**Background**

Small electronics and device makers lay glue, grease and sealant by hand from air-fed syringes. Beads vary, and each new product needs new templates. They need a desktop dispensing robot that finds the part with a camera and then lays the bead. One operator loads it from the front and programs it on the spot. About 300 will be built a year.

**Goals**

- Camera and needle each reach every point of a 300 x 300 mm work area.
- Parts on their fixtures stand up to 90 mm high. The needle also reaches the table's surface.
- 10 kg on the table and 5 kg on the head.
- 600 mm/s in the plane and 250 mm/s vertically, at 2 m/s² acceleration.
- Repeatability 0.02 mm.
- Screen, keyboard and mouse are part of the robot and can be turned toward the operator. The robot may run wherever they stand.
- Parts and assembly cost under 4,000 US dollars.

**Constraints**

- Bench space, with every moving part at its furthest: 1,100 mm wide, 850 mm deep, 800 mm high.
- No more than 65 kg, for a two-person lift.
- Existing fixtures: 300 mm square, M4 screws on a 20 mm grid.
- Standard 30 cc syringes, 25.5 mm across, with luer-lock needles.
- Screen mount VESA 100.
- Mains 110 to 230 V, single phase, 320 W. Filtered, dry air at 0.4 to 0.7 MPa.
- A hand leaning on the keyboard with 150 N must neither tip the robot nor bend anything.
- Emergency stop: drive power and dispensing pressure go off even if one contact fails, the head doesn't drop, and only a deliberate reset restarts it.
- Indoor bench use. All metal that can be touched near mains wiring is earthed.

## Design

## What the work area asks of the strokes

The needle can't hang under the camera. With a 30 cc barrel beside the light it stands 83 mm left of the camera and 72 mm ahead. Both must cover 300 mm, so X needs 300 + 83 = 383 mm and Y 300 + 72 = 372 mm. Both get 400 mm, with urethane bumpers 2 mm beyond.

The head sits 36 mm right of its carriage's middle, so the needle runs from x = -247 to 153. Centred, it would stop at 117 and miss 33 mm of the table. Z gets 105 mm: the needle tip stands 104 mm above the table at the top.

## Layout and drives

| Choice | Taken | Rejected, and why |
|---|---|---|
| Frame | Moving table, fixed bridge | Moving bridge: two 2.4 kg columns and a 2.8 kg beam would ride along with the head |
| X and Y drive | Belt, 60 mm a turn: 600 rpm at full speed | Ball screw of 10 mm lead: 3,600 rpm, too fast for a low-cost stepper |
| Z drive | Ball screw, 10 mm lead: 1,500 rpm | Belt on the same 20-tooth pulley: 77 N x 9.55 mm = 0.74 N m just to hold, more than the 0.55 N m motor has |
| Z motor | Folded back beside the screw, 1:1 belt | In line: the shaft ends and the 70 mm motor with brake reach about 800 mm, the whole height limit |
| Screen | Ahead of all that the head sweeps | Beside the sweep: the head's air tube reaches x = 370, so a 330 mm screen makes the robot about 1,000 mm wide before it is turned |

The cost aim settles two things. X and Y are one module built twice, and all motors are open-loop steppers.

## Force on each axis

Moving masses are estimates. I allow 12 N of friction on X and Y.

| Axis | Mass with payload | Needed | Motor gives, running |
|---|---|---|---|
| Y | 13.8 kg | 28 + 12 = 40 N | 63 N |
| X | 12.1 kg | 24 + 12 = 36 N | 63 N |
| Z | 7.8 kg | 77 + 16 N, plus friction | 170 N |

The X and Y motors hold 1.2 N m, or 125 N at the belt. The 63 N assumes half of that at 600 rpm. Z's 170 N assumes 0.3 N m, of the 0.55 N m its motor holds, at 1,500 rpm. Each belt span is tensioned to 50 N, more than the 40 N needed, so even the short span beside a pulley stays taut.

Bearings have ample strength. 5 kg held 230 mm ahead of the beam gives 11 N m, and the head's own weight about 7 more. Over X rails 80 mm apart that is about 225 N a rail, on blocks rated 11.4 kN. On the slide, about 12 N m over blocks 44 mm apart is 270 N on each pair, rated 2.84 kN a block.

The Z screw runs backward under load: 77 N x 10 mm x 0.9 / 2π = 0.11 N m. The motor therefore has a 0.5 N m power-off brake.

## The axis module

An aluminium channel, 120 mm wide and 540 long, carries two size 15 rails in milled seats. The motor sits inside the channel. The web is 3.5 mm thick between the rails, so the belt's middle runs 12 mm from the motor's face, and the belt lies wholly on its 30 mm shaft. One M4 screw from the end pulls the idler's block, and two more lock it. The carriage reaches round both edges of a cover, which keeps drips off rails and belt.

## Joints that go together unfitted

Twenty-six 5 mm dowels, two in each joint that sets an axis, locate the frame. They are pressed into one piece and slip into 5.1 mm reamed holes in the other. Pieces from different batches go together if their dowel spacings agree within 0.08 mm, which the drawings must ask for. The 0.05 mm of room a side leaves the last of the squareness to be set before the screws are tightened.

## A screen that the head can't hit

The screen is a 15 inch one. Facing front, it clears the syringe's thumb screws by 15 mm. A stop pin lets it swing 80 degrees, only away from the head, so it needs no interlock. Hands do need a guard, which the model lacks and must get before release: 90 mm parts pass 14 mm under the tray.

150 N on the keyboard acts 235 mm from the pivot. With the arm's own weight that is about 43 N m. Three disc springs press the joint with 2.5 kN on a 28 mm radius, so it opens only at 70 N m. The bracket, 32 x 30 mm, sees 77 N m at its front screws. Less the screw holes, its section modulus is 3,115 mm³: 25 MPa. The post, 96 x 4 mm, sees 26 N m on 256 mm³: 100 MPa, in S355. With the hand on the keyboard's worst corner, 346 mm out, the joint sees about 60 N m, the bracket 31 MPa and the post 160 MPa.

## Materials and processes at 300 a year

| Pieces | Material | Process | What it asks of the shape |
|---|---|---|---|
| Axis beams | 6061 | Extruded, sawn, seats and ends milled | One section for both; 324 m a year carries a die |
| X and Y covers | 6063 | Extruded, sawn, tapped | Screw bosses inside the section |
| Carriages, columns, Z pieces, tool pieces, arm | 6061 | Milled | Two set-ups, cross holes in a jig |
| Base plate | 6061, 8 mm | Laser cut, drilled, reamed | Flat, uncoated |
| Nose | A356 | Sand cast, machined | 5 to 6 mm walls, 1.5 degrees draft |
| Shell, hatches, housings | 5052 | Laser cut, some bent | Flat blanks, open bends |
| Rear panel, switch plate, tray | DC01 | Laser cut, tray bent | 1.5 and 2 mm sheet |
| Monitor post | S355, 4 mm | Laser cut, bent | Tray spot welded on |
| Control strip | 304 | Laser cut | Bare, wipes clean |

Besides jigs and jaws, the only tools to pay for are two extrusion dies and the nose's pattern and core box, which serves the cost aim. The mass limit settles the base plate: in steel it weighs 18.9 kg instead of 6.5.

Rails, screw, motors, supplies, drivers, computer, camera, light, valve and regulator are bought.

## Power, stop and leads

A 36 V, 212 W supply feeds the drivers, which bear 50 V. Whether the 14 V of room takes the braking energy, 2.5 J on Y alone, has to be worked out. A 24 V, 108 W supply feeds the rest. The stop button's two contacts drop a two-channel safety relay. It cuts both mains poles of the drive supply, closes the brake and vents the syringe. Brake and valve are fed through two more of its contacts in series, one on each channel. Only the reset button pulls it in again.

Leads climb a duct in the right column, enter the beam and reach the head through a cable chain. Camera, light and sensor leads and the air tube then hang in free loops to the slide.

## Assembly and service

1. Electrics go onto the open base plate.
2. The Y module, column feet, nose and rear panel follow, then the shell and table.
3. The right column goes on. The X module's dowels slide into it from the left, and the left column closes the bridge.
4. The Z unit, built on the bench, is screwed on from behind. Chain, tools, monitor arm and side hatches come last.

A hatch in each side opens the electrics. Tightening a long belt means taking its cover off, on Y with the table and the control strip first; the X cover, unscrewed at its right end, slides out to the left once the left column's cover is off. The supplies are unscrewed from below. I accept both for fewer pieces.

## Check against the brief

| Target | Verdict |
|---|---|
| 300 x 300 mm for camera and needle | Met; 3 mm to spare at the tightest edge |
| Loading from the front | Met: the table comes 13 mm ahead of the nose, and the screen swings clear of it |
| 90 mm high parts | Met at every angle of the screen: the tray hangs 104 mm above the table, which leaves 14 mm above a 90 mm part. Hung 40 mm lower, it would strike such parts on the table's right 47 mm with the screen facing front |
| Needle to the table | Met, 104 mm down of 105, with the syringe bar in its normal setting or lower; set higher, the needle falls short |
| Speeds, acceleration, payloads | Met on paper; motor torque at speed to be tested |
| 0.02 mm repeatability | To be tested, and the weakest point. A full step is 0.3 mm, and 12 N of friction shifts the rotor by about 0.018 mm, so the controller approaches each point from one side. The belt's stretch under the same friction adds to this and is still to be calculated |
| Space | Met: about 990 x 740 x 710 mm of 1,100 x 850 x 800, arm at its worst angles |
| 65 kg | Estimated at about 55 kg; to be weighed |
| 320 W | Open: supply outputs alone total 320 W; losses come on top at full load. What motors and units really take must be worked out, then measured; above 320 W, the motor currents or the drive supply must shrink |
| Mains voltage | The drive supply has a switch, which is set at assembly to 115 or 230 V for the buyer's mains; the rear panel must be marked with it, which isn't in the model yet. At 110 V both supplies at full load draw about 6 A, more than a 4 A fuse carries, so the 10 A inlet has an 8 A slow fuse, and mains and earth leads have 1 mm² cores; to be tested |
| Air, syringe, VESA 100 | Met: the regulator takes 0.7 MPa, the rings barrels up to 26.2 mm, and the post's holes are 100 mm apart |
| Fixtures on the 20 mm grid | Met on all 225 places. The table's own six screws sit midway between the grid's holes; on the grid, they and two more would take up eight places |
| 150 N on the keyboard | Stress in joint, bracket and post met with the hand anywhere on the keyboard; the tray's free ends are to be worked out and tested. Tipping estimated at 235 N on the tray's worst corner; to be tested |
| Screen turns, robot runs at any angle | Met for the head, and for parts up to 90 mm high, which pass under the tray; the guard for hands is still missing |
| Emergency stop | Drive power is cut in two poles, so one may fail. Met for dispensing pressure: the relay's third and fourth contacts, one on each channel, feed the valve in series; the third alone would leave the pressure on if it stuck. Restart by the reset button only: met. Missed for the head: the brake holds it with 0.5 N m against 0.11, but through the Z belt, so the head drops if that belt breaks. The brake must sit on the screw itself, with a sensor there that closes it if the belt breaks in motion; their room in the head has to be worked out. The model below has neither, and can't be released before both are in it |
| Earthing | Wired to base plate, nose, shell, hatches, rear panel and switch plate; the control strip, the columns and their covers rely on their screws. Paint could break that path, so one screw in the strip and in each of these covers has a toothed washer on bare metal, and the columns are left unpainted where they are bolted to their bare feet. To be tested on each robot |
| Cost | Not costed; parts and assembly must be priced against the 4,000 dollars before release. Belts, steppers, the repeated module and the few tools serve it |

Open-loop motors don't notice a lost step; the robot must home again after a collision.

design.py (build123d, millimetres) builds the pieces and their assembly, and ends with product, the parts list, where each made piece names the folder of its shop programs. Its other words: bodies: what moves as one, the first standing still; joins: how the copies of a body hold; joints: a tree, each at 0 in the pose drawn; holds_by: the pair that keeps a setting, or hand, or load; stops: copies that meet at the end of a range; couples: gears, screws, belts and cables; cables: drawn only; order: each copy with the way it comes from, and how far; show: about six seconds of the product at work; slings: cloth or cord fast to two bodies; carries: the load of its use; yearly: how many are made in a year; spec: the ratings, loads, sizes and flows of such a product; drives: what moves each axis; tools: tool points with their payload; unit: two parts of one bought reducer or screw. Part 1 of 4:

FILE: design.py
"""Desktop vision dispensing robot: a table (Y) on the base, a cross slide (X) and a vertical slide (Z) on a fixed bridge."""
import functools
import math

from build123d import *


RIGHT, LEFT, BACK, FRONT, UP, DOWN = (1, 0, 0), (-1, 0, 0), (0, 1, 0), (0, -1, 0), (0, 0, 1), (0, 0, -1)
ON, UNDER = (Align.CENTER, Align.CENTER, Align.MIN), (Align.CENTER, Align.CENTER, Align.MAX)
PITCH = {3: 0.5, 4: 0.7, 5: 0.8, 6: 1, 8: 1.25, 10: 1.5}  # ISO metric coarse
CORE = {3: 2.5, 4: 3.3, 5: 4.2, 6: 5, 8: 6.8, 10: 8.5}
CLEAR = {3: 3.4, 4: 4.5, 5: 5.5, 6: 6.6, 8: 9}
COUNTERBORE = {3: 6.5, 4: 8, 5: 9.5, 8: 14}
SHEET, BEND_R, LEAD_IN = 1.5, 1.5, 0.4
DOWEL_D, DOWEL_L, DOWEL_SEAT, DOWEL_ROOM = 5, 16, 9, 7.5  # two in each joint that sets an axis: pressed into one piece, with room in the other
DOWEL_SLIP = 5.1  # the reamed hole that slips over a dowel's free end


def grid(xs, ys, zs=(0,)):
    return [(x, y, z) for x in xs for y in ys for z in zs]


def pair(half, middle=0):
    return (middle - half, middle + half)


def row(pitch, count, middle=0):
    return [middle + (k - (count - 1) / 2) * pitch for k in range(count)]


def level(points, x=None, y=None, z=None):
    """The same pattern on another face."""
    return [(p[0] if x is None else x, p[1] if y is None else y, p[2] if z is None else z) for p in points]


def about(centre, points):
    return [(centre[0] + p[0], centre[1] + p[1], p[2]) for p in points]


def polar(radius, angle):
    return Vector(radius, 0).rotate(Axis.Z, angle)


# ---- Base, in the robot's frame
HALF_W, FLOOR, DECK = 270, 20, 165
NOSE_D, REAR = 55, 619
PLATE_T = 8  # base plate
SHELL_T, SHELL_R, SHELL_HALF, SLOT_HALF, SHELL_NOTCH = 2.5, 3, HALF_W - 0.6, 60, 150
BED, INNER_W, UNDER_DECK = FLOOR + PLATE_T, SHELL_HALF - SHELL_T, DECK - SHELL_T
HATCH_Y, HATCH_Z, HATCH_L, HATCH_H, HATCH_LAP = 290, 90, 408, 116, 14  # a service opening in each side
HATCH_HOLES = grid([0], pair((HATCH_L - HATCH_LAP) / 2), pair(35))
CREASE, SLOPE, SLOPE_L, NOSE_R = 108, 38, 72, 4
NOSE_WALL, SLOPE_WALL, DRAFT = 5, 6, 1.5  # sand casting
STRIP_L, STRIP_W, STRIP_R = 528, 62, 3.5
STRIP_HOLES = grid(row(259, 3), pair(25))
BUTTON_XS, BUTTON_HOLE, STOP_X, STOP_HOLE = row(47, 3, 77.5), 19.2, 198, 22.3
NOSE_WINDOW = (-14, 226, 38)  # for the buttons and the key to the Y belt's tension screw
RECESS_AT, RECESS_L, RECESS_H, RECESS_D, RECESS_R = (182, 58), 118, 32, 10, 5
ROCKER_X, PENDANT_X, DSUB_9, DSUB_25 = 147, 218, 25, 47  # D-sub screw spacings, IEC 60807-3
DSUB_FLANGE, DSUB_H = 0.8, 6.5
SWITCH_PLATE = (126, 56)
SWITCH_HOLES = grid(pair(45, RECESS_AT[0]), [RECESS_D], pair(22, RECESS_AT[1]))
NOSE_BOSS_X, NOSE_BOSS_ZS, BRACKET_T, BRACKET_R, BRACKET_W, BRACKET_H, BRACKET_FOOT = 255, (50, 84), 3, 6, 22, 68, 52
NOSE_HOLES = grid(pair(NOSE_BOSS_X), [NOSE_D], NOSE_BOSS_ZS)
BRACKET_YS = (25, 42)
BRACKET_HOLES = grid(pair(NOSE_BOSS_X), [NOSE_D + y for y in BRACKET_YS], [BED])
NOSE_EARTH, NOSE_EARTH_BOSS = (238, NOSE_D, 153), 12
FRONT_FOOT_HOLES = grid(pair(248), [110], [FLOOR])
CROSS_RIB_Y, CROSS_RIB_L, CROSS_RIB_W, CROSS_RIB_H = 73, 480, 10, 25  # carries the Y axis' front end out to the feet
CROSS_RIB_HOLES = grid(row(90, 6), [0])
SHELL_HOLES = grid([SHELL_HALF], (120, 290, 460), [FLOOR + PLATE_T / 2])
SLOPE_PLANE = Plane((0, SLOPE_L / 2 * math.sin(math.radians(SLOPE)), CREASE + SLOPE_L / 2 * math.cos(math.radians(SLOPE))), RIGHT,
                    (0, -math.cos(math.radians(SLOPE)), math.sin(math.radians(SLOPE))))

# ---- Axis module, built twice: x along the travel, z up from the rails' seat
STROKE, OVERRUN = 400, 2
Y_PARKED, X_PARKED, HEAD_SHIFT = -164, -STROKE / 2, 36  # the head sits right of its carriage, so that the needle spans the table
HEAD_X = X_PARKED + HEAD_SHIFT
BEAM_L, BEAM_W, BEAM_D, WEB, FLANGE, PAD, PAD_FROM = 540, 120, 69, 8, 10, 2, 29
MID_WEB, MID_WEB_HALF = 3.5, 30  # thin between the rails, so that the belt runs 12 from the motor's face
RAIL_Y, RAIL_L, RAIL_W, RAIL_H, BLOCK_X = 40, 528, 15, 28, 32  # size 15 profile rail
RAIL_HOLES = grid(row(60, 9), pair(RAIL_Y))
BLOCK_PATTERN = grid(pair(13), pair(13), [RAIL_H])
BLOCK_PLACES = grid(pair(BLOCK_X), pair(RAIL_Y))
BLOCK_HOLES = [p for b in BLOCK_PLACES for p in about(b, BLOCK_PATTERN)]
MOTOR_S, MOTOR_PILOT, MOTOR_HOLES, MOTOR_FLANGE = 56.4, 38.1, grid(pair(23.57), pair(23.57)), 5  # NEMA 23
MOTOR_X, IDLER_X, BELT_Z, BELT_W = 235, -234.5, 8.5, 15  # each span is tensioned to 50 N
BELT_PITCH, TEETH, BELT_BACK, BELT_LAND, TOOTH_H = 3, 20, 0.8, 0.38, 1.15  # HTD 3M
PULLEY_R = TEETH * BELT_PITCH / (2 * math.pi)
SHAFT_D, SHAFT_L, HUB_L, HUB_D, PULLEY_FLANGE = 8, 30, 7.5, 16, 1
PULLEY_Z = BELT_Z + BELT_W / 2 + 1 + PULLEY_FLANGE + HUB_L  # the hub faces away from the motor
BEAM_END_HOLES, BEAM_DOWELS = grid([BEAM_L / 2], pair(55), (-14, -57)), grid([BEAM_L / 2], pair(55), [-4])
BEAM_EDGE_HOLES = grid(row(200, 3), pair(55), [-BEAM_D])
HARNESS_X, HARNESS_Z, HARNESS_D = 196, -28, 22
TENSION_FROM, TENSION_L, TENSION_W, TENSION_T, TENSION_WAY = -27.5, 40, 44, 12, 8
TENSION_HOLES = grid([-12], pair(16))
TENSION_Z = -MID_WEB - TENSION_T / 2
IDLER_FLANGE, IDLER_L, IDLER_BORE, IDLER_LAND, IDLER_SPAN, IDLER_BEARING = 22, 19, 10.99, 9.5, 16, 5
PIN_SEAT, PIN_COLLAR, PIN_SHOULDER, PIN_JOURNAL, PIN_GROOVE = 6, 7, 6.4, 5, 4
HOME_Y, HOME_PIN_X, HOME_PIN_D = 17, 38, 2 * OVERRUN  # the pin's edge breaks the light at home, and its middle stands in it at the bumper
HOME_AT = (HOME_PIN_X - STROKE / 2 - OVERRUN, HOME_Y, 0)
HOME_LEAD_X = HOME_AT[0] - 36  # beyond the pin's way
SENSOR_HOLES = grid(pair(11), [0])
CARRIAGE_L, CARRIAGE_T, RISER_L, RISER_IN, RISER_OUT, RISER_TOP = 120, 10, 96, 74.5, 87, 58
BLOCK_W, REFERENCE_H = 34, 1.5  # the carriage's shoulder bears on the sides of one rail's blocks
RISER_Y = 80
TABLE_DOWELS = [(side * 30, side * RISER_Y, RISER_TOP) for side in (-1, 1)]
RISER_HOLES = [(side * x, side * RISER_Y, RISER_TOP) for side in (-1, 1) for x in (-30, -10, 10)]  # midway between the fixture grid's holes
HEAD_RISER = (HEAD_SHIFT - 37.5, HEAD_SHIFT + 16)  # its right end stays clear of the column
Z_UNIT_HOLES, Z_UNIT_DOWELS = grid((-31, 10), pair(RISER_Y), [RISER_TOP]), grid([-10.5], pair(RISER_Y), [RISER_TOP])  # from the head's middle
CLAMP_L, CLAMP_BACK, CLAMP_LOW, CLAMP_HEEL, RIB_H, CAP_T = 34, 5, 1, 3, 1.3, 5
CLAMP_FACE = BELT_LAND - PULLEY_R + RIB_H
CLAMP_HOLES = grid(pair(9), [-1.5], [RAIL_H])
CAP_HOLES = grid(pair(3.5) + pair(14), [-PULLEY_R - BELT_BACK - CAP_T], [20.5])
BUFFER_D, BUFFER_H = 15, BEAM_L / 2 - STROKE / 2 - OVERRUN - CARRIAGE_L / 2  # two carriage bumpers at each end, between the ball blocks
BUFFER_YS, Y_BUFFER_Z, X_BUFFER_Z = pair(11), 34, 31
COVER_W, COVER_TOP, COVER_LOW, COVER_T = 146, 54, 41, 2.5
COVER_PORTS = grid([0], pair(59), [46])
END_T, END_HALF = 12, 66
Y_MID, Y_SEAT, X_SEAT, X_HEIGHT = NOSE_D + END_T + BEAM_L / 2, 139, 550, 482
Y_FRAME, X_FRAME = Location((0, Y_MID, Y_SEAT), (0, 0, 90)), Location((0, X_SEAT, X_HEIGHT), (90, 0, 0))
MODULES = (Y_FRAME, X_FRAME)
END_YS = pair(BEAM_L / 2 + END_T / 2, Y_MID)
END_FOOT_XS, END_DOWEL_XS, COVER_END_XS = pair(40), pair(55), pair(66)
END_GRIP, TENSION_GRIP = 6.5, 8  # metal under the heads of the beam's and the tension screws
TABLE, TABLE_T, TABLE_PITCH, TABLE_HOLES = 300, 10, 20, 15

# ---- Bridge, in the robot's frame
COLUMN_T, COLUMN_STEP, COLUMN_Y, COLUMN_COVER_T = 20, 10, 514, 3
COLUMN_OUT, COLUMN_MID = HALF_W + COLUMN_T, (COLUMN_Y + REAR) / 2
BEAM_LOW, BEAM_TOP = pair(COVER_W / 2, X_HEIGHT)
DUCT_Y, DUCT_W, DUCT_D, DUCT_ZS, DUCT_HOLE, DUCT_WIDE = 584, 26, 14, (88, 521), 20, (180, 395)
COLUMN_BOLTS = grid([COLUMN_OUT], pair(40.5, COLUMN_MID), (45, 135))
COLUMN_COVER_HOLES = grid([COLUMN_OUT], pair(45.5, COLUMN_MID), (90, 250, 500))
STUB_T = 25  # column foot
STUB_X = HALF_W - STUB_T / 2
STUB_YS, STUB_DOWEL_YS, STUB_REAR_ZS = row(25, 3, COLUMN_MID), pair(42, COLUMN_MID), (70, 110)
COLUMN_DOWELS = [(HALF_W, 546, 135), (HALF_W, 607, 58)]
REAR_FOOT_HOLES = grid(pair(HALF_W + COLUMN_T / 2), [579], [FLOOR])  # under the columns
FOOT_HOLES = FRONT_FOOT_HOLES + REAR_FOOT_HOLES
BACK_REACH = 526  # front edge of the beam's back cover

# ---- Rear panel and electrics
PANEL_HOLES = grid((-170, 0, 170), [REAR], [FLOOR + PLATE_T / 2]) + grid(pair(STUB_X), [REAR], STUB_REAR_ZS)
INLET_AT, FAN_AT, IO_AT, AIR_AT, GROMMET_AT, VENT_AT = (-210, 90), (-125, 105), (115, 50), (205, 50), (205, 120), (115, 115)
USB_AT, NETWORK_AT, EXHAUST_AT, UNION_HOLE, PORT_HOLE, PORT_L = (168, 124), (168, 52), (228, 50), 12.2, 22.2, 24
PANEL_EARTH_AT, SHELL_EARTH_AT, SWITCH_EARTH_Z, STUD_HOLE, CLINCH_HOLE, BUSH_HOLE = (-190, 48), (503, 70), RECESS_AT[1] + 20, 4, 4.2, 25.2
INLET_HOLES, FAN_HOLES = grid(pair(20), [0]), grid(pair(35.75), pair(35.75))
DRIVE_SUPPLY_AT, LOGIC_SUPPLY_AT, RELAY_AT = (-180, 465), (-190, 195), (-190, 308)
RELAY_SIZE, RELAY_HOLES = (75, 45, 74), grid(pair(42.5), [0])
EARTH_HOLES = [(-165, 590, BED), (-140, 586, BED), (200, 115, BED)]  # the plate is left uncoated; the first takes the incoming earth
DRIVE_SUPPLY_HOLES, LOGIC_SUPPLY_HOLES = grid(pair(25), pair(75)), grid(pair(38.5), pair(52.5))
DRIVER_ATS, DRIVER_HOLES = [(-90, y) for y in row(140, 3, 300)], grid([0], pair(56))
COMPUTER_AT, COMPUTER_HOLES = (160, 400), grid(pair(70), pair(45))
REGULATOR_AT, VALVE_AT, EAR_HOLES, EAR_T = (195, 545), (120, 545), grid(pair(24), [0]), 3
BOARD_AT, BOARD_L, BOARD_W, BOARD_T, BOARD_LIFT = (160, 215), 170, 120, 1.6, 10
BOARD_HOLES = grid(row(BOARD_L / 2 - 5, 3), pair(BOARD_W / 2 - 5))
SOCKETS = {"J1": (-66, 53), "J3": (-49.5, 53), "J4": (-33, 53), "J5": (-16.5, 53), "J9": (14, 53), "J10": (38, 53), "J11": (59, 53), "J15": (77, 32), "J16": (77, 20),
           "J2": (-62, -53), "J6": (-37.5, -53), "J12": (28, -52), "J7": (62, -53), "J8": (77, 0)}  # on the motion board
EARED = [p for at in DRIVER_ATS for p in about(at, DRIVER_HOLES)] + about(COMPUTER_AT, COMPUTER_HOLES) + about(RELAY_AT, RELAY_HOLES) + [p for at in (REGULATOR_AT, VALVE_AT) for p in about(at, EAR_HOLES)]

# ---- Z unit: x to the right, y up from the back plate's foot, z forward from its back
Z_STROKE, Z_LOW = 105, 395
Z_FRAME = Location((HEAD_X, X_SEAT - RISER_TOP, Z_LOW), (90, 0, 0))
HOOD_HALF, HOOD_FRONT, HOOD_REAR, HOOD_TOP, BOX_LOW, SLOT_TOP = 39, 70, -100, 312, 199.5, 231  # the slot ends 25 above the carriage
Z_HALF, Z_BACK_H, Z_BACK_T, Z_SEAT = HOOD_HALF - SHEET, 261, 10, 9
Z_RAIL_X, Z_RAIL_L, Z_RAIL_W, Z_RAIL_H, Z_BLOCK_Y, Z_PARKED = 21, 195, 12, 13, 22, 164  # size 12 miniature rail
Z_MID = Z_PARKED - Z_STROKE / 2
Z_RAIL_HOLES = grid(pair(Z_RAIL_X), row(25, 8, Z_MID), [Z_SEAT])
Z_BLOCK_PATTERN = grid(pair(7.5), pair(10), [Z_RAIL_H])
Z_BLOCK_PLACES = grid(pair(Z_RAIL_X), pair(Z_BLOCK_Y))
Z_BLOCK_HOLES = [(b[0] + p[1], b[1] + p[0], 0) for b in Z_BLOCK_PLACES for p in Z_BLOCK_PATTERN]
Z_CARRIAGE_H, Z_CARRIAGE_T, EAR_IN, EAR_OUT, EAR_TOP, BOSS_HALF, BOSS_H, BOSS_TOP = 80, 8, 40.5, 53, 51, 19, 20, 42
Z_CARRIAGE_Z = Z_SEAT + Z_RAIL_H
Z_LIP_T, Z_LIP_TOP, SPIGOT_H, SPIGOT_PLAY = 2, Z_CARRIAGE_Z - 1, 3, 0.06  # the lips narrow the cover's slots to 10, and locate the foot
SCREW_Z, SCREW_D, LEAD, NUT_D, NUT_BORE, NUT_BOLTS = 46, 12, 10, 24, 24.5, 32  # ball screw; its nut floats until it is screwed tight
NUT_HOLES = grid(pair(NUT_BOLTS / 2 * math.sqrt(0.5)), [-BOSS_H / 2], pair(NUT_BOLTS / 2 * math.sqrt(0.5), SCREW_Z - Z_CARRIAGE_Z))
Z_STOP_Z, LOWER_STOP, UPPER_STOP = Z_CARRIAGE_Z + Z_CARRIAGE_T / 2, 12, 50  # standoffs under the bumpers
BUMPER_D, BUMPER_H = 10, 5
Z_HOME_Y, Z_LEAD_HOLE = 25, (9, 235, Z_BACK_T)
Z_SENSOR_Y = Z_PARKED + Z_HOME_Y + OVERRUN
Z_END_XS, Z_FOOT_XS, Z_FOOT_T, HEAD_T, HEAD_BEARINGS = row(11, 3), row(21, 3), 10, 16, 14
COVER_RELIEF, FOOT_RELIEF_L, HEAD_RELIEF_L = 1, 6, 12  # foot and head plate taper toward the cover's bends
HEAD_DOWELS = grid(pair(31), [Z_BACK_H], [Z_BACK_T / 2])
HEAD_TOP = Z_BACK_H + HEAD_T
Z_BELT_L, Z_BELT_W, SEAT_T, Z_SHAFT_D = 225, 9, 6, 6.35
Z_MOTOR_Z = SCREW_Z - (Z_BELT_L - TEETH * BELT_PITCH) / 2
Z_PULLEY_Y = HEAD_TOP + 8
SEAT_HOLES = grid(pair(24), [HEAD_TOP], (5, 19))
BEARING_CAP, BEARING_CAP_T, BEARING_NIP = 34, 3, 0.4  # the bearings stand proud of their seat, so the cap bears on them alone
BEARING_CAP_HOLES = grid(pair(12), [HEAD_TOP], pair(12, SCREW_Z))
LID_POSTS, FLOOR_POSTS = grid(pair(32), [HEAD_TOP], (60, -92)), grid(pair(33.5), [Z_BACK_H], [Z_MOTOR_Z])
TERMINAL_X, TERMINAL_Z, TERMINAL_H, PLUG_H = -6, -84, 14, 12
TERMINAL_XS, TERMINAL_TOP = row(3.5, 12, TERMINAL_X), BOX_LOW + SHEET + TERMINAL_H
TERMINAL_HOLES = grid(pair(17, TERMINAL_X), [BOX_LOW + SHEET], [TERMINAL_Z])
Z_COVER_HOLES = grid([HOOD_HALF], [Z_BACK_H + HEAD_T / 2], (12, 48)) + [(HOOD_HALF, -Z_FOOT_T / 2, 58)]
BOX_HOLES = grid([HOOD_HALF], [Z_BACK_H + HEAD_T / 2], (-16, -57))
OUTLETS = [(HOOD_HALF, y, z) for y, z in ((295, -70), (245, -76), (220, -76), (295, -18))]  # camera, light, sensor, air
CHAIN_Z, CHAIN_W, CHAIN_H, CHAIN_R, CHAIN_BEND, CHAIN_LINKS = -79, 28, 22, 56, -223, 13
CHAIN_PITCH = 2 * CHAIN_R * math.sin(math.radians(15))
CHAIN_Y, CHAIN_TOP = X_SEAT - RISER_TOP - CHAIN_Z, BEAM_TOP + CHAIN_H / 2 + 2 * CHAIN_R
CHAIN_END = CHAIN_BEND + CHAIN_LINKS * CHAIN_PITCH
CHAIN_FIXED, CHAIN_MOVING = grid([CHAIN_END + 19], pair(7, CHAIN_Y), [BEAM_TOP]), grid([-HOOD_HALF], [266], pair(5.5, CHAIN_Z))

# ---- Slide: x to the right, y up from the Z carriage's middle, z forward from the tool plate's back
SLIDE = Z_FRAME * Pos(0, Z_PARKED, Z_CARRIAGE_Z + EAR_TOP)
TOOL_HALF, TOOL_LOW, TOOL_TOP, TOOL_T = 54, -161, 79, 10
TOOL_EDGE_HOLES, TOOL_SCREWS = grid(pair(46.5), row(20, 6), [TOOL_T]), grid(pair(46.5), pair(30), [TOOL_T])
TOOL_STRIP_W, TOOL_STRIP_HOLES = 47, grid(pair(19), (72, -3), [TOOL_T])
LIGHT_BOX_HALF, LIGHT_BOX_LOW, LIGHT_BOX_TOP, LIGHT_BOX_FRONT, SIDE_T, FRONT_T = 39, -191, -112, 85, 10, 6
CAMERA_PLATE_TOP, CAMERA_PLATE_Z = -9, TOOL_T + 8
CAMERA_PLATE_HOLES = grid(pair(33), (-18, -69), [CAMERA_PLATE_Z])
MOUNT_X, MOUNT_YS, MOUNT_EAR = 19, (-26, -50), 6
CAMERA_S, CAMERA_Z, CAMERA_LOW, CAMERA_H, LENS_L = 29, 52, -34, 41, 43
CAMERA_HOLES = grid(pair(10), (-18, -30), [CAMERA_Z - CAMERA_S / 2])
SIDE_X, SIDE_YS = LIGHT_BOX_HALF - SIDE_T / 2, (LIGHT_BOX_LOW + 6, LIGHT_BOX_TOP - 6)
LIGHT_TOP, LIGHT_D, LIGHT_W, LIGHT_H = -144, 45, 86, 49
ADAPTER_FROM, ADAPTER_TO, ADAPTER_T = -112, 35, 10
ADAPTER_Z = LIGHT_BOX_FRONT + FRONT_T
ADAPTER_HOLES = grid(pair(12), (-122, -172), [ADAPTER_Z])
HEIGHT_SENSOR_HOLES = grid([-57], pair(17, -143), [ADAPTER_Z])
SYRINGE_X, SYRINGE_Z, BARREL_D, NOZZLE_D, BARREL_HEEL, BARREL_CONE = -83, 124, 25.5, 10.6, 14, 7
BAR_W, BAR_T, BAR_LOW, BAR_TOP, RING_T, RING_R = 36, 8, -211, -135, 9, 23
BAR_DOWN, BAR_UP = 8, 4  # how far the bar's slots let the needle be set
RING_PLAY, RING_SHIFT, FUNNEL_ANGLE, UPPER_FUNNEL, LOWER_FUNNEL = 1.1, 0.35, 60, 30, 16  # the rings pass barrels to 26.2 and collars to 11.3
BARREL_SINK = BARREL_CONE * (LOWER_FUNNEL - BARREL_HEEL) / (BARREL_D - BARREL_HEEL)
BAR_Z = ADAPTER_Z + ADAPTER_T
BAR_HOLES, RING_HOLES = grid([SYRINGE_X], (-150, -175), [BAR_Z + BAR_T]), grid(pair(12, SYRINGE_X), [0], [BAR_Z + BAR_T / 2])

# ---- Monitor arm: bracket and swivel about the pivot; post, monitor and tray about the monitor's middle
ARM, PIVOT_X = Pos(300, 350, 0), 40  # monitor and tray stand ahead of all that the head sweeps, and swing only away from it
PIVOT = ARM * Pos(PIVOT_X, 0, 0)
ARM_LOW, ARM_TOP, ARM_R, ARM_W, SWING = 339.5, 369.5, 28, 32, 80
ARM_KNEE, ARM_BOW, ARM_END, ARM_BEND_R = 140, (12, 80), (-10, 0), 10  # the bracket's inner face, which bows out round the slide's leads
ARM_HOLES = grid([COLUMN_OUT], pair(45.5, COLUMN_MID), (347, 362))
PIVOT_D, PIVOT_L, FRICTION_T, WASHER_T, DISCS, DISC_T, DISC_H = 12, 40, 3, 2.5, 3, 1.5, 1.7  # the discs are 2.05 high when free, and press with 2.5 kN
THRUST_T = 1.5  # PTFE faces above and below the swivel
SWIVEL_LOW, SWIVEL_TOP = ARM_TOP + FRICTION_T, ARM_TOP + PIVOT_L - DISCS * DISC_H - WASHER_T - THRUST_T
STOP_R, STOP_D, STOP_L, STOP_SEAT, STOP_PLAY = 19, 8, 24, 17, 0.25
POST_Y, POST_T, POST_R, POST_W, POST_TOP, POST_CREASE, POST_LEAN, POST_TIP = -84.5, 4, 7.5, 96, 592, 364, 30, -270
POST_HOLES = grid(pair(13), [POST_Y], [391])
MONITOR_W, MONITOR_H, MONITOR_D, MONITOR_Z, SCREEN_W, SCREEN_H = 330, 260, 40, 530, 304, 228  # 15 inch
VESA_HOLES = grid(pair(50), [POST_Y], pair(50, MONITOR_Z))  # VESA 100
TRAY_FROM, TRAY_TO, TRAY_FRONT, TRAY_BACK, TRAY_Z, TRAY_T, LIP_LOW, LIP_HIGH = -197, 203, -312, -147, 322, 2, 11, 15  # 90 mm parts pass under the front lip
SIDE_LIP_YS, SIDE_LIP_H, TRAY_R = (TRAY_FRONT + 40, TRAY_BACK - 8), 12, 3
KEYBOARD_AT, MOUSE_AT = (-8, -230, TRAY_Z + TRAY_T), (164, -228, TRAY_Z + TRAY_T)
KEYBOARD_SIZE, KEY_PITCH, KEY_ROW, KEY_WELL = (276, 124), 16, 16.5, (pair(130), pair(51, -4))


# ================================================================ Features
def mouths(points, way):
    return [Plane(p, z_dir=way).location for p in points]


def drilled(points, way, d, depth):
    """Holes that open toward way."""
    with Locations(*mouths(points, way)):
        Cylinder(d / 2, depth, align=UNDER, mode=Mode.SUBTRACT)


def tapped(points, way, m, depth):
    """Blind threads, with the tap drill three pitches deeper."""
    drilled(points, way, CORE[m], depth + 3 * PITCH[m])
    drilled(points, way, m, depth)


def reamed(points, way, d, depth):
    """A fit, with its lead-in chamfer."""
    drilled(points, way, d, depth)
    with Locations(*mouths(points, way)):
        Cone(d / 2, d / 2 + LEAD_IN, LEAD_IN, align=UNDER, mode=Mode.SUBTRACT)


def dowelled(points, way, depth):
    """Seats that dowels are pressed into."""
    reamed(points, way, DOWEL_D, depth)


def located(points, way, depth=DOWEL_ROOM):
    """Holes that slip over the dowels of another piece."""
    reamed(points, way, DOWEL_SLIP, depth)


def sunk(points, way, m, depth, through):
    """Clearance holes with counterbores for socket screws."""
    drilled(points, way, CLEAR[m], through)
    drilled(points, way, COUNTERBORE[m], depth)


def slab(x, y, z, mode=Mode.ADD):
    with Locations((sum(x) / 2, sum(y) / 2, sum(z) / 2)):
        Box(abs(x[1] - x[0]), abs(y[1] - y[0]), abs(z[1] - z[0]), mode=mode)


def outline(u, v, radius=0, mode=Mode.ADD):
    """A rectangle in a sketch, between its edges."""
    with Locations((sum(u) / 2, sum(v) / 2)):
        if radius:
            RectangleRounded(abs(u[1] - u[0]), abs(v[1] - v[0]), radius, mode=mode)
        else:
            Rectangle(abs(u[1] - u[0]), abs(v[1] - v[0]), mode=mode)


def corners(sketch, *points):
    return [sketch.vertices().sort_by_distance(p)[0] for p in points]


def turned(profile):
    """The half section of a round piece, for a revolve about z."""
    with BuildSketch(Plane.XZ, mode=Mode.PRIVATE) as section:
        Polygon(*profile, align=None)
    return section.sketch


def folded(points, t, r, plane):
    """The section of a bent sheet: one face follows the points, and the metal lies to their left."""
    p = [Vector(*q) for q in points]
    ways = [(b - a).normalized() for a, b in zip(p, p[1:])]
    left = [Vector(-w.Y, w.X) for w in ways]
    other = [p[0] + left[0] * t, *(q + (m + n) * (t / (1 + m.dot(n))) for q, m, n in zip(p[1:], left, left[1:])), p[-1] + left[-1] * t]
    with BuildSketch(plane, mode=Mode.PRIVATE) as section:
        Polygon(*p, *other[::-1], align=None)
        for k, (a, b) in enumerate(zip(ways, ways[1:]), 1):
            inside, outside = (other[k], p[k]) if a.cross(b).Z > 0 else (p[k], other[k])
            fillet(corners(section, inside), r)
            fillet(corners(section, outside), r + t)
    return section.sketch


def flipped(points):
    return [(-x, y, z) for x, y, z in points]


def from_module(frame, points):
    return [tuple((frame * Pos(*p)).position) for p in points]


def dsub_cutout(span):
    """Panel opening of a D-sub socket, in a sketch."""
    RectangleRounded(span - 6.5, 10, 2, mode=Mode.SUBTRACT)
    with GridLocations(span, 1, 2, 1):
        Circle(1.6, mode=Mode.SUBTRACT)


# ================================================================ Base
def make_base_plate():
    with BuildPart() as plate:
        slab(pair(INNER_W), (NOSE_D, REAR), (FLOOR, BED))
        drilled(FRONT_FOOT_HOLES, DOWN, 6, PLATE_T)
        drilled(grid(END_FOOT_XS, END_YS, [BED]) + grid(pair(STUB_X), STUB_YS, [BED]), UP, CLEAR[6], PLATE_T)
        located(grid(END_DOWEL_XS, END_YS, [BED]) + grid(pair(STUB_X), STUB_DOWEL_YS, [BED]), UP, PLATE_T)
        drilled(level(CROSS_RIB_HOLES, y=CROSS_RIB_Y, z=BED), UP, CLEAR[5], PLATE_T)
        drilled(BRACKET_HOLES, UP, 5, PLATE_T)
        drilled(level(EARED, z=BED) + EARTH_HOLES, UP, 4, PLATE_T)
        drilled(level(about(BOARD_AT, BOARD_HOLES), z=BED), UP, 3, PLATE_T)
        drilled(level(about(DRIVE_SUPPLY_AT, DRIVE_SUPPLY_HOLES), z=BED), UP, CLEAR[4], PLATE_T)
        drilled(level(about(LOGIC_SUPPLY_AT, LOGIC_SUPPLY_HOLES), z=BED), UP, CLEAR[3], PLATE_T)
        tapped(level(SHELL_HOLES, x=INNER_W), RIGHT, 4, 9)
        tapped(level(SHELL_HOLES, x=-INNER_W), LEFT, 4, 9)
        tapped(PANEL_HOLES[:3], BACK, 4, 9)
    return plate.part


def make_cross_rib():
    with BuildPart() as rib:
        Box(CROSS_RIB_L, CROSS_RIB_W, CROSS_RIB_H, align=ON)
        tapped(CROSS_RIB_HOLES, DOWN, 5, 10)
    return rib.part


def nose_form(inset, back):
    """The nose's skin, or with inset its hollow, as far back as y = back; all walls have draft along y."""
    lean, rise = math.tan(math.radians(DRAFT)), math.radians(SLOPE)
    slope = SLOPE_WALL if inset else 0
    crease = CREASE + (inset * math.cos(rise) - slope) / math.sin(rise)
    top = CREASE + SLOPE_L * math.cos(rise) - inset
    knee = inset + (top - crease) * math.tan(rise)
    with BuildPart(mode=Mode.PRIVATE) as form:
        with BuildSketch(Plane.YZ):
            Polygon((back, FLOOR + inset - (back - NOSE_D) * lean), (back, top + (back - knee) * lean), (knee, top), (inset, crease), (inset, FLOOR + inset + (NOSE_D - inset) * lean), align=None)
        extrude(amount=HALF_W + 5, both=True)
        with BuildSketch():
            near, far = HALF_W - inset - NOSE_D * lean, HALF_W - inset + (back - NOSE_D) * lean
            Polygon((-near, 0), (near, 0), (far, back), (-far, back), align=None)
        extrude(amount=DECK + 5, mode=Mode.INTERSECT)
        fillet([e for e in form.edges() if e.center().Y < back - 0.01], NOSE_R if not inset else 2)
    return form.part


def nose_outside(back=NOSE_D):
    with BuildPart(mode=Mode.PRIVATE) as outside:
        add(nose_form(0, back))
        with BuildSketch(Plane.XZ):
            with Locations(RECESS_AT):
                RectangleRounded(RECESS_L, RECESS_H, RECESS_R)
        extrude(amount=-RECESS_D, taper=2 * DRAFT, mode=Mode.SUBTRACT)
    return outside.part


def nose_hollow(back=NOSE_D):  # leaves the switch plate's seat, four screw bosses and the earth boss
    with BuildPart(mode=Mode.PRIVATE) as hollow:
        add(nose_form(NOSE_WALL, back))
        with BuildSketch(Plane.XZ.offset(-RECESS_D)):
            outline((RECESS_AT[0] - SWITCH_PLATE[0] / 2, HALF_W + 5), (0, RECESS_AT[1] + SWITCH_PLATE[1] / 2), 4)
        extrude(amount=RECESS_D, taper=-30, mode=Mode.SUBTRACT)
        fillet(hollow.edges(Select.NEW), 2)
        for z in NOSE_BOSS_ZS:
            with BuildSketch(Plane.XZ.offset(-NOSE_D - 5)):
                with Locations(*[(x, z) for x in pair(NOSE_BOSS_X + 9)]):
                    RectangleRounded(30, 12, 5)
            extrude(amount=NOSE_D + 5, taper=-DRAFT, mode=Mode.SUBTRACT)
            fillet([e for e in hollow.edges(Select.NEW) if e.center().Y < back - 0.01], 2)
        with BuildSketch(Plane.XZ.offset(-NOSE_D - 5)):
            outline(pair(NOSE_EARTH_BOSS / 2, NOSE_EARTH[0]), (NOSE_EARTH[2] - NOSE_EARTH_BOSS / 2, DECK + 5), 5)
        extrude(amount=NOSE_D + 5, taper=-DRAFT, mode=Mode.SUBTRACT)
        fillet([e for e in hollow.edges(Select.NEW) if e.center().Y < back - 0.01], 2)
    return hollow.part


def make_nose():
    with BuildPart() as nose:
        add(nose_outside())
        add(nose_hollow(), mode=Mode.SUBTRACT)
        with BuildSketch(SLOPE_PLANE):
            RectangleRounded(STRIP_L + 0.6, STRIP_W + 0.6, STRIP_R + 0.3)
        extrude(amount=-SHEET, mode=Mode.SUBTRACT)
        with BuildSketch(SLOPE_PLANE):
            outline(NOSE_WINDOW[:2], pair(NOSE_WINDOW[2] / 2), 7)
        extrude(amount=-SLOPE_WALL, mode=Mode.SUBTRACT)
        drilled([SLOPE_PLANE.from_local_coords(p) for p in STRIP_HOLES], SLOPE_PLANE.z_dir, 3, SLOPE_WALL + 0.01)
        tapped(NOSE_HOLES, BACK, 5, 11)
        tapped([NOSE_EARTH], BACK, 4, 8)
        tapped(SWITCH_HOLES, BACK, 3, 6)
    return nose.part


def make_control_strip():
    with BuildPart() as strip:
        with BuildSketch():
            RectangleRounded(STRIP_L, STRIP_W, STRIP_R)
        extrude(amount=-SHEET)
        drilled(STRIP_HOLES, UP, CLEAR[3], SHEET)
        drilled(grid(BUTTON_XS, [0]), UP, BUTTON_HOLE, SHEET)
        drilled([(STOP_X, 0, 0)], UP, STOP_HOLE, SHEET)
    return strip.part


def make_switch_plate():
    with BuildPart() as plate:
        with BuildSketch(Plane.XZ.offset(-RECESS_D)):
            with Locations(RECESS_AT):
                RectangleRounded(*SWITCH_PLATE, 3)
            with Locations((ROCKER_X, RECESS_AT[1])):
                Rectangle(30.2, 22.2, mode=Mode.SUBTRACT)
            with Locations((PENDANT_X, RECESS_AT[1])):
                dsub_cutout(DSUB_9)
            with Locations((RECESS_AT[0], SWITCH_EARTH_Z)):  # earth stud
                Circle(STUD_HOLE / 2, mode=Mode.SUBTRACT)
        extrude(amount=-SHEET)
        drilled(SWITCH_HOLES, FRONT, CLEAR[3], SHEET)
    return plate.part


def make_nose_bracket():
    with BuildPart() as bracket:
        extrude(folded([(0, BRACKET_H), (0, 0), (BRACKET_FOOT, 0)], BRACKET_T, BRACKET_R, Plane.YZ), BRACKET_W / 2, both=True)
        drilled(grid([0], [0], [z - BED for z in NOSE_BOSS_ZS]), FRONT, CLEAR[5], BRACKET_T)
        drilled(grid([0], BRACKET_YS), DOWN, CLEAR[5], BRACKET_T)
    return bracket.part


def make_shell():
    with BuildPart() as shell:
        section = folded([(SHELL_HALF, FLOOR), (SHELL_HALF, DECK), (-SHELL_HALF, DECK), (-SHELL_HALF, FLOOR)], SHELL_T, SHELL_R, Plane.XZ.offset(-NOSE_D))
        extrude(section, REAR + SHEET - NOSE_D, dir=BACK)
        with BuildSketch(Plane.XY.offset(DECK)):  # the ball blocks run in this slot
            outline(pair(SLOT_HALF), pair(BEAM_L / 2, Y_MID), 1.5)
        extrude(amount=-SHELL_T, mode=Mode.SUBTRACT)
        slab(pair(HALF_W), (COLUMN_Y - 0.5, REAR + SHEET), (FLOOR, SHELL_NOTCH), Mode.SUBTRACT)
        with BuildSketch(Plane.YZ):  # service openings
            with Locations((HATCH_Y, HATCH_Z)):
                RectangleRounded(HATCH_L - 2 * HATCH_LAP, HATCH_H - 2 * HATCH_LAP, 8)
        extrude(amount=HALF_W, both=True, mode=Mode.SUBTRACT)
        drilled([(SHELL_HALF, HATCH_Y + y, HATCH_Z + z) for _, y, z in HATCH_HOLES], RIGHT, CLINCH_HOLE, 2 * SHELL_HALF)
        drilled([(-SHELL_HALF, *SHELL_EARTH_AT)], LEFT, STUD_HOLE, SHELL_T)
        drilled(grid(COVER_END_XS, END_YS, [DECK]), UP, CLEAR[4], SHELL_T)
        drilled(SHELL_HOLES, RIGHT, CLEAR[4], 2 * SHELL_HALF)
    return shell.part


def make_side_hatch():
    with BuildPart() as hatch:
        with BuildSketch(Plane.YZ):
            RectangleRounded(HATCH_L, HATCH_H, 6)
            Circle(STUD_HOLE / 2, mode=Mode.SUBTRACT)
        extrude(amount=SHEET)
        drilled(HATCH_HOLES, LEFT, CLEAR[3], SHEET)
    return hatch.part


def make_rear_panel():
    with BuildPart() as panel:
        with BuildSketch(Plane.XZ.offset(-REAR)):
            outline(pair(INNER_W - 0.5), (FLOOR, UNDER_DECK - 0.5), SHELL_R)
            with Locations(INLET_AT):  # IEC 60320 C14
                RectangleRounded(27.5, 32, 2, mode=Mode.SUBTRACT)
                with Locations(*INLET_HOLES):
                    Circle(CLINCH_HOLE / 2, mode=Mode.SUBTRACT)
            with Locations(FAN_AT):
                with Locations(*FAN_HOLES):
                    Circle(CLEAR[4] / 2, mode=Mode.SUBTRACT)
            with Locations(FAN_AT, VENT_AT):
                with GridLocations(1, 8, 1, 8):
                    SlotOverall(58, 5, mode=Mode.SUBTRACT)
            with Locations(IO_AT):
                dsub_cutout(DSUB_25)
            with Locations(AIR_AT, EXHAUST_AT):
                Circle(UNION_HOLE / 2, mode=Mode.SUBTRACT)
            with Locations(USB_AT, NETWORK_AT):
                Circle(PORT_HOLE / 2, mode=Mode.SUBTRACT)
            with Locations(GROMMET_AT):
                Circle(BUSH_HOLE / 2, mode=Mode.SUBTRACT)
            with Locations(PANEL_EARTH_AT):
                Circle(STUD_HOLE / 2, mode=Mode.SUBTRACT)
        extrude(amount=-SHEET)
        drilled(PANEL_HOLES, FRONT, CLEAR[4], SHEET)
    return panel.part


def make_end_plate():  # origin on the floor under its inner face
    with BuildPart() as plate:
        with BuildSketch(Plane.XZ) as shape:
            outline(pair(END_HALF), (BED, UNDER_DECK))
            chamfer(shape.vertices().group_by(Axis.Y)[-1], 12)
            outline(pair(32), (BED + 12, Y_SEAT + TENSION_Z - 9), 7, Mode.SUBTRACT)  # the motor comes out through here
        extrude(amount=END_T)
        sunk([(y, -END_T, Y_SEAT + z) for _, y, z in BEAM_END_HOLES], FRONT, 5, END_T - END_GRIP, END_T)
        sunk([(0, -END_T, Y_SEAT + TENSION_Z)], FRONT, 4, END_T - TENSION_GRIP, END_T)
        tapped(grid(END_FOOT_XS, [-END_T / 2], [BED]), DOWN, 6, 14)
        dowelled(grid(END_DOWEL_XS, [-END_T / 2], [BED]), DOWN, DOWEL_SEAT)
        located([(y, 0, Y_SEAT + z) for _, y, z in BEAM_DOWELS], BACK)
    return plate.part


def make_cover_end():  # origin on the floor under its inner face
    with BuildPart() as block:
        with BuildSketch(Plane.XZ) as shape:
            outline(pair(COVER_W / 2), (DECK, Y_SEAT + COVER_TOP))
            fillet(shape.vertices().group_by(Axis.Y)[-1], 2)
        extrude(amount=END_T)
        sunk([(y, -END_T, Y_SEAT + z) for _, y, z in COVER_PORTS], FRONT, 4, 4.5, END_T)
        tapped(grid(COVER_END_XS, [-END_T / 2], [DECK]), DOWN, 4, 8)
        tapped(grid(BUFFER_YS, [0], [Y_SEAT + Y_BUFFER_Z]), BACK, 4, 7)
    return block.part


def make_column_foot():
    with BuildPart() as foot:
        slab(pair(STUB_T / 2), (COLUMN_Y, REAR), (BED, SHELL_NOTCH - 0.5))
        drilled(level(COLUMN_BOLTS, x=STUB_T / 2), RIGHT, 8, STUB_T)
        drilled([(STUB_T / 2, DUCT_Y, DUCT_ZS[0])], RIGHT, DUCT_HOLE, STUB_T)
        with BuildSketch(Plane.YZ):
            outline((COLUMN_Y + 12, DUCT_Y - 18), (60, 120), 7)
        extrude(amount=STUB_T, both=True, mode=Mode.SUBTRACT)
        tapped(grid([0], STUB_YS, [BED]), DOWN, 6, 14)
        tapped(grid([0], [REAR], STUB_REAR_ZS), BACK, 4, 9)
        dowelled(grid([0], STUB_DOWEL_YS, [BED]), DOWN, DOWEL_SEAT)
        for side in (-1, 1):  # either face may take the column
            dowelled(level(COLUMN_DOWELS, x=side * STUB_T / 2), (side, 0, 0), DOWEL_SEAT)
    return foot.part


def make_table():
    with BuildPart() as table:
        with BuildSketch():
            RectangleRounded(TABLE, TABLE, 3)
            with Locations(*grid(row(TABLE_PITCH, TABLE_HOLES), row(TABLE_PITCH, TABLE_HOLES))):
                Circle(2, mode=Mode.SUBTRACT)  # M4
        extrude(amount=TABLE_T)
        sunk(level(RISER_HOLES, z=TABLE_T), UP, 5, 5.5, TABLE_T)
        located(level(TABLE_DOWELS, z=0), DOWN)
    return table.part


# ================================================================ Axis module
def beam_section():
    with BuildSketch(mode=Mode.PRIVATE) as section:
        outline(pair(BEAM_W / 2), (-BEAM_D, PAD))
        outline(pair(BEAM_W / 2 - FLANGE), (-BEAM_D, -WEB), mode=Mode.SUBTRACT)
        outline(pair(MID_WEB_HALF), (-WEB, -MID_WEB), mode=Mode.SUBTRACT)
        outline(pair(PAD_FROM), (0, PAD), mode=Mode.SUBTRACT)
        fillet(corners(section, *[(y, -MID_WEB) for y in pair(MID_WEB_HALF)]), 1.5)
        fillet(corners(section, *[(y, -WEB) for y in pair(BEAM_W / 2 - FLANGE)]), 3)
    return section.sketch


def make_axis_beam():
    with BuildPart() as beam:
        extrude(Plane.YZ * beam_section(), BEAM_L / 2, both=True)
        for y in pair(RAIL_Y):
            slab(pair(BEAM_L / 2), pair(RAIL_W / 2 + 0.05, y), (0, PAD), Mode.SUBTRACT)
        drilled(RAIL_HOLES, UP, 4, WEB)
        drilled(about((MOTOR_X, 0), MOTOR_HOLES), UP, CLEAR[5], MID_WEB)
        drilled(about(HOME_AT, SENSOR_HOLES), UP, 3, MID_WEB)
        drilled([(HOME_LEAD_X, HOME_Y, 0)], UP, 5.5, MID_WEB)
        with BuildSketch():
            with Locations((MOTOR_X, 0)):
                Circle(MOTOR_PILOT / 2 + 0.05)
            with Locations((IDLER_X, 0)):
                SlotCenterToCenter(TENSION_WAY, IDLER_FLANGE + 1)
                with Locations(*TENSION_HOLES):
                    SlotCenterToCenter(TENSION_WAY, CLEAR[4])
        extrude(amount=-MID_WEB, mode=Mode.SUBTRACT)
        tapped(BEAM_END_HOLES, RIGHT, 5, 12)
        tapped(flipped(BEAM_END_HOLES), LEFT, 5, 12)
        dowelled(BEAM_DOWELS, RIGHT, DOWEL_SEAT)
        dowelled(flipped(BEAM_DOWELS), LEFT, DOWEL_SEAT)
        tapped(BEAM_EDGE_HOLES, DOWN, 4, 9)
        drilled([(HARNESS_X, BEAM_W / 2, HARNESS_Z)], BACK, HARNESS_D, FLANGE)
    return beam.part


def carriage_body(riser):
    """The plate on the ball blocks; its two risers, between these ends, pass the cover."""
    top = RAIL_H + CARRIAGE_T
    with BuildPart(mode=Mode.PRIVATE) as body:
        with BuildSketch(Plane.XY.offset(RAIL_H)) as shape:
            Rectangle(CARRIAGE_L, BEAM_W)
            outline(riser, pair(RISER_OUT))
            fillet(corners(shape, *grid(riser, pair(BEAM_W / 2))), 7)
        extrude(amount=CARRIAGE_T)
        for side in (-1, 1):
            slab(riser, (side * RISER_IN, side * RISER_OUT), (top, RISER_TOP))
        slab(pair(CARRIAGE_L / 2), (RAIL_Y + BLOCK_W / 2, BEAM_W / 2), (RAIL_H - REFERENCE_H, RAIL_H))
        sunk(level(BLOCK_HOLES + CLAMP_HOLES, z=top), UP, 4, 4.5, CARRIAGE_T)
        reamed([(HOME_PIN_X, HOME_Y, top)], UP, HOME_PIN_D, CARRIAGE_T)
    return body.part


def make_carriage():
    with BuildPart() as carriage:
        add(carriage_body(pair(RISER_L / 2)))
        tapped(RISER_HOLES, UP, 5, 10)
        dowelled(TABLE_DOWELS, UP, DOWEL_SEAT)
    return carriage.part


def make_head_carriage():
    with BuildPart() as carriage:
        add(carriage_body(HEAD_RISER))
        drilled(about((HEAD_SHIFT, 0), Z_UNIT_HOLES), UP, CLEAR[5], RISER_TOP - RAIL_H)
        dowelled(about((HEAD_SHIFT, 0), Z_UNIT_DOWELS), UP, DOWEL_SEAT)
    return carriage.part


def make_belt_clamp():  # the cap rocks on the heel, and presses the belt's ends between the ribs
    with BuildPart() as clamp:
        slab(pair(CLAMP_L / 2), (CLAMP_FACE, CLAMP_BACK), (CLAMP_LOW, RAIL_H))
        with Locations(*[(side * k * BELT_PITCH, CLAMP_FACE - RIB_H / 2, BELT_Z) for side in (-1, 1) for k in range(1, 6)]):
            Box(0.9, RIB_H, BELT_W - 1)
        slab(pair(CLAMP_L / 2), (-PULLEY_R - BELT_BACK, CLAMP_FACE), (RAIL_H - CLAMP_HEEL, RAIL_H))
        tapped(CLAMP_HOLES, UP, 4, 12)
        drilled(level(CAP_HOLES, y=CLAMP_BACK), BACK, 3, CLAMP_BACK - CLAMP_FACE)
    return clamp.part

def make_clamp_cap():
    with BuildPart() as cap:
        with BuildSketch(Plane.XZ.offset(PULLEY_R + BELT_BACK)):
            outline(pair(CLAMP_L / 2), (CLAMP_LOW, RAIL_H - 0.3), 1)
        extrude(amount=CAP_T)
        drilled(CAP_HOLES, FRONT, CLEAR[3], CAP_T)
    return cap.part


def make_tension_block():
    with BuildPart() as block:
        with BuildSketch():
            outline((TENSION_FROM, TENSION_FROM + TENSION_L), pair(TENSION_W / 2), 3)
        extrude(amount=-TENSION_T)
        reamed([(0, 0, 0)], UP, PIN_SEAT, TENSION_T)
        drilled(TENSION_HOLES, UP, 4, TENSION_T)
        tapped([(TENSION_FROM, 0, -TENSION_T / 2)], LEFT, 4, 19)
    return block.part


def idler_pin_profile():
    seat, collar, journal, groove = PIN_SEAT / 2 + 0.015, PIN_COLLAR / 2, PIN_JOURNAL / 2, PIN_GROOVE / 2
    low = MID_WEB + BELT_Z - IDLER_SPAN / 2
    high = low + IDLER_SPAN + 0.05
    return [(0, 1 - TENSION_T), (seat - 0.4, 1 - TENSION_T), (seat, 2 - TENSION_T), (seat, 0), (collar, 0), (collar, low - 0.5), (PIN_SHOULDER / 2, low - 0.5), (PIN_SHOULDER / 2, low),
            (journal, low), (journal, high), (groove, high), (groove, high + 0.8), (journal, high + 0.8), (journal, high + 1.7), (journal - 0.3, high + 2), (0, high + 2)]


def make_idler_pin():
    with BuildPart() as pin:
        revolve(turned(idler_pin_profile()), Axis.Z)
    return pin.part


def cover_section():
    with BuildSketch(mode=Mode.PRIVATE) as section:
        outline(pair(COVER_W / 2), (COVER_LOW, COVER_TOP))
        fillet(section.vertices().group_by(Axis.Y)[-1], 2)
        outline(pair(COVER_W / 2 - COVER_T), (COVER_LOW, COVER_TOP - COVER_T), mode=Mode.SUBTRACT)
        for _, y, z in COVER_PORTS:  # screw bosses
            outline(pair(4, y), (z - 4, COVER_TOP - 1), 1)
    return section.sketch


def axis_cover(length):
    with BuildPart() as cover:
        extrude(Plane.YZ * cover_section(), length / 2, both=True)
        tapped(level(COVER_PORTS, x=length / 2), RIGHT, 4, 11)
        tapped(level(COVER_PORTS, x=-length / 2), LEFT, 4, 11)
    return cover.part


def make_y_cover():
    return axis_cover(BEAM_L)


def make_x_cover():
    return axis_cover(2 * COLUMN_OUT)


# ================================================================ Bridge
def column(side):
    """A column with its cable duct; the left one takes the tension screw, the right one the monitor arm."""
    out, x = (side, 0, 0), side * COLUMN_OUT
    with BuildPart() as post:
        slab((side * HALF_W, x), (COLUMN_Y, REAR), (FLOOR, BEAM_TOP))
        slab((side * (HALF_W - COLUMN_STEP), x), (COLUMN_Y, REAR), (DECK + 1, BEAM_LOW - 1))
        with BuildSketch(Plane.YZ.offset(x)):  # cable duct
            outline(pair(DUCT_W / 2, DUCT_Y), (DUCT_ZS[0] - 14, DUCT_ZS[1] + 14), 7)
        extrude(amount=-side * DUCT_D, mode=Mode.SUBTRACT)
        with BuildSketch(Plane.YZ.offset(x)):  # lightening pocket
            outline((COLUMN_Y + 14, REAR - 14), DUCT_WIDE, 7)
        extrude(amount=-side * (DUCT_D + COLUMN_STEP), mode=Mode.SUBTRACT)
        drilled(grid([x], [DUCT_Y], DUCT_ZS), out, DUCT_HOLE, COLUMN_T)
        sunk(level(COLUMN_BOLTS, x=x), out, 8, 9, COLUMN_T)
        sunk(level(from_module(X_FRAME, BEAM_END_HOLES), x=x), out, 5, COLUMN_T - END_GRIP, COLUMN_T)
        located(level(COLUMN_DOWELS + from_module(X_FRAME, BEAM_DOWELS), x=side * HALF_W), (-side, 0, 0))
        tapped([REAR_FOOT_HOLES[side > 0]], DOWN, 6, 10)
        tapped(level(COLUMN_COVER_HOLES, x=x), out, 4, 9)
        tapped(from_module(X_FRAME, grid([side * HALF_W], BUFFER_YS, [X_BUFFER_Z])), (-side, 0, 0), 4, 7)
        if side < 0:
            sunk([(x, X_SEAT - TENSION_Z, X_HEIGHT)], out, 4, COLUMN_T - TENSION_GRIP, COLUMN_T)
        else:
            tapped(ARM_HOLES, out, 6, 17)
    return post.part


def make_left_column():
    return column(-1)


def make_right_column():
    return column(1)


def column_cover(side):
    with BuildPart() as cover:
        with BuildSketch(Plane.YZ) as shape:
            outline((COLUMN_Y, REAR), (FLOOR, BEAM_TOP))
            outline((X_SEAT - COVER_TOP, REAR), (BEAM_LOW, BEAM_TOP))
            fillet(shape.vertices(), 2)
        extrude(amount=COLUMN_COVER_T)
        drilled(level(COLUMN_COVER_HOLES + from_module(X_FRAME, COVER_PORTS), x=0), LEFT, CLEAR[4], COLUMN_COVER_T)
        if side > 0:
            drilled(level(ARM_HOLES, x=0), LEFT, CLEAR[6], COLUMN_COVER_T)
    return cover.part


def make_left_column_cover():
    return column_cover(-1)


def make_right_column_cover():
    return column_cover(1)


def make_beam_back():
    with BuildPart() as back:
        section = folded([(BACK_REACH, BEAM_LOW), (REAR + SHEET, BEAM_LOW), (REAR + SHEET, BEAM_TOP), (BACK_REACH, BEAM_TOP)], SHEET, BEND_R, Plane.YZ)
        extrude(section, HALF_W - 0.5, both=True)
        drilled(from_module(X_FRAME, BEAM_EDGE_HOLES), FRONT, CLEAR[4], SHEET)
        drilled([(HARNESS_X, X_SEAT - HARNESS_Z, BEAM_TOP)], UP, BUSH_HOLE, SHEET)
        drilled(CHAIN_FIXED, UP, CLINCH_HOLE, SHEET)
    return back.part


# ================================================================ Z unit
def make_z_back():
    with BuildPart() as back:
        slab(pair(Z_HALF), (0, Z_BACK_H), (0, Z_LIP_TOP))
        slab(pair(Z_HALF - Z_LIP_T), (0, Z_BACK_H), (Z_BACK_T, Z_LIP_TOP), Mode.SUBTRACT)
        for x in pair(Z_RAIL_X):
            slab(pair(Z_RAIL_W / 2 + 0.05, x), (0, Z_BACK_H), (Z_SEAT, Z_BACK_T), Mode.SUBTRACT)
        drilled(Z_RAIL_HOLES, UP, 3, Z_SEAT)
        drilled(level(about((0, X_HEIGHT - Z_LOW), Z_UNIT_HOLES), z=Z_BACK_T), UP, 5, Z_BACK_T)
        located(level(about((0, X_HEIGHT - Z_LOW), Z_UNIT_DOWELS), z=0), DOWN, Z_BACK_T)
        drilled([(0, Z_SENSOR_Y + x, Z_BACK_T) for x, _, _ in SENSOR_HOLES], UP, 3, Z_BACK_T)
        drilled([Z_LEAD_HOLE], UP, 5.5, Z_BACK_T)
        tapped(grid(Z_FOOT_XS, [0], [Z_BACK_T / 2]), FRONT, 4, 9)
        tapped(grid(Z_END_XS, [Z_BACK_H], [Z_BACK_T / 2]), BACK, 4, 9)
        dowelled(HEAD_DOWELS, BACK, DOWEL_SEAT)
    return back.part


def cover_relief(plate, length):
    """Tapers a plate's front corners, which leads the Z cover on and leaves its legs room to spring."""
    front = plate.faces().sort_by(Axis.Z)[-1]
    chamfer(front.edges().filter_by(Axis.Y), COVER_RELIEF, length, reference=front)


def make_z_foot():
    with BuildPart() as foot:
        slab(pair(Z_HALF), (-Z_FOOT_T, 0), (0, HOOD_FRONT - 3))
        cover_relief(foot, FOOT_RELIEF_L)
        slab(pair(Z_HALF - Z_LIP_T - SPIGOT_PLAY), (0, SPIGOT_H), (Z_BACK_T, Z_LIP_TOP))  # fits between the back's lips
        drilled([(0, 0, SCREW_Z)], BACK, 15, Z_FOOT_T)
        reamed([(0, 0, SCREW_Z)], BACK, 19, 7)  # 626 bearing, floating
        drilled([(0, 0, Z_STOP_Z)], BACK, 4, Z_FOOT_T)
        sunk(grid(Z_FOOT_XS, [-Z_FOOT_T], [Z_BACK_T / 2]), FRONT, 4, 4.5, Z_FOOT_T)
        tapped(level(Z_COVER_HOLES[2:], x=Z_HALF), RIGHT, 3, 7)
        tapped(level(Z_COVER_HOLES[2:], x=-Z_HALF), LEFT, 3, 7)
    return foot.part


def make_head_plate():
    seat = HEAD_TOP - BEARING_NIP
    with BuildPart() as plate:
        with BuildSketch(Plane.XZ.offset(-HEAD_TOP)):
            outline(pair(Z_HALF), (HOOD_REAR + 3, HOOD_FRONT - 3))
            outline(pair(29.5), pair(31.5, Z_MOTOR_Z), 5, Mode.SUBTRACT)
            outline(pair(24), (-92, -73), 5, Mode.SUBTRACT)
        extrude(amount=HEAD_T)
        cover_relief(plate, HEAD_RELIEF_L)
        with BuildSketch(Plane.XZ.offset(-HEAD_TOP)):
            outline(pair(BEARING_CAP / 2 + 1), pair(BEARING_CAP / 2 + 1, SCREW_Z), 5)
        extrude(amount=BEARING_NIP, mode=Mode.SUBTRACT)
        drilled([(0, HEAD_TOP, SCREW_Z)], BACK, 18, HEAD_T)
        reamed([(0, seat, SCREW_Z)], BACK, 22, HEAD_BEARINGS - BEARING_NIP)  # two 708 bearings
        located(HEAD_DOWELS, FRONT)
        sunk(grid(Z_END_XS, [HEAD_TOP], [Z_BACK_T / 2]), BACK, 4, 7, HEAD_T)
        tapped(SEAT_HOLES, BACK, 4, 9)
        tapped(level(BEARING_CAP_HOLES, y=seat) + LID_POSTS, BACK, 3, 7.5)
        drilled(FLOOR_POSTS, FRONT, 3, HEAD_T)
        tapped([(0, Z_BACK_H, Z_STOP_Z)], FRONT, 4, 9.5)
        for side, way in ((1, RIGHT), (-1, LEFT)):
            tapped(level(Z_COVER_HOLES[:2], x=side * Z_HALF), way, 3, 7)
            drilled(level(BOX_HOLES, x=side * Z_HALF), way, 3, 8)
        tapped(level(CHAIN_MOVING, x=-Z_HALF), LEFT, 3, 8)
    return plate.part


def make_bearing_cap():
    with BuildPart() as cap:
        with BuildSketch(Plane.XZ.offset(-HEAD_TOP)):
            with Locations((0, SCREW_Z)):
                RectangleRounded(BEARING_CAP, BEARING_CAP, 4)
                Circle(9, mode=Mode.SUBTRACT)
        extrude(amount=-BEARING_CAP_T)
        drilled(BEARING_CAP_HOLES, FRONT, CLEAR[3], BEARING_CAP_T)
    return cap.part
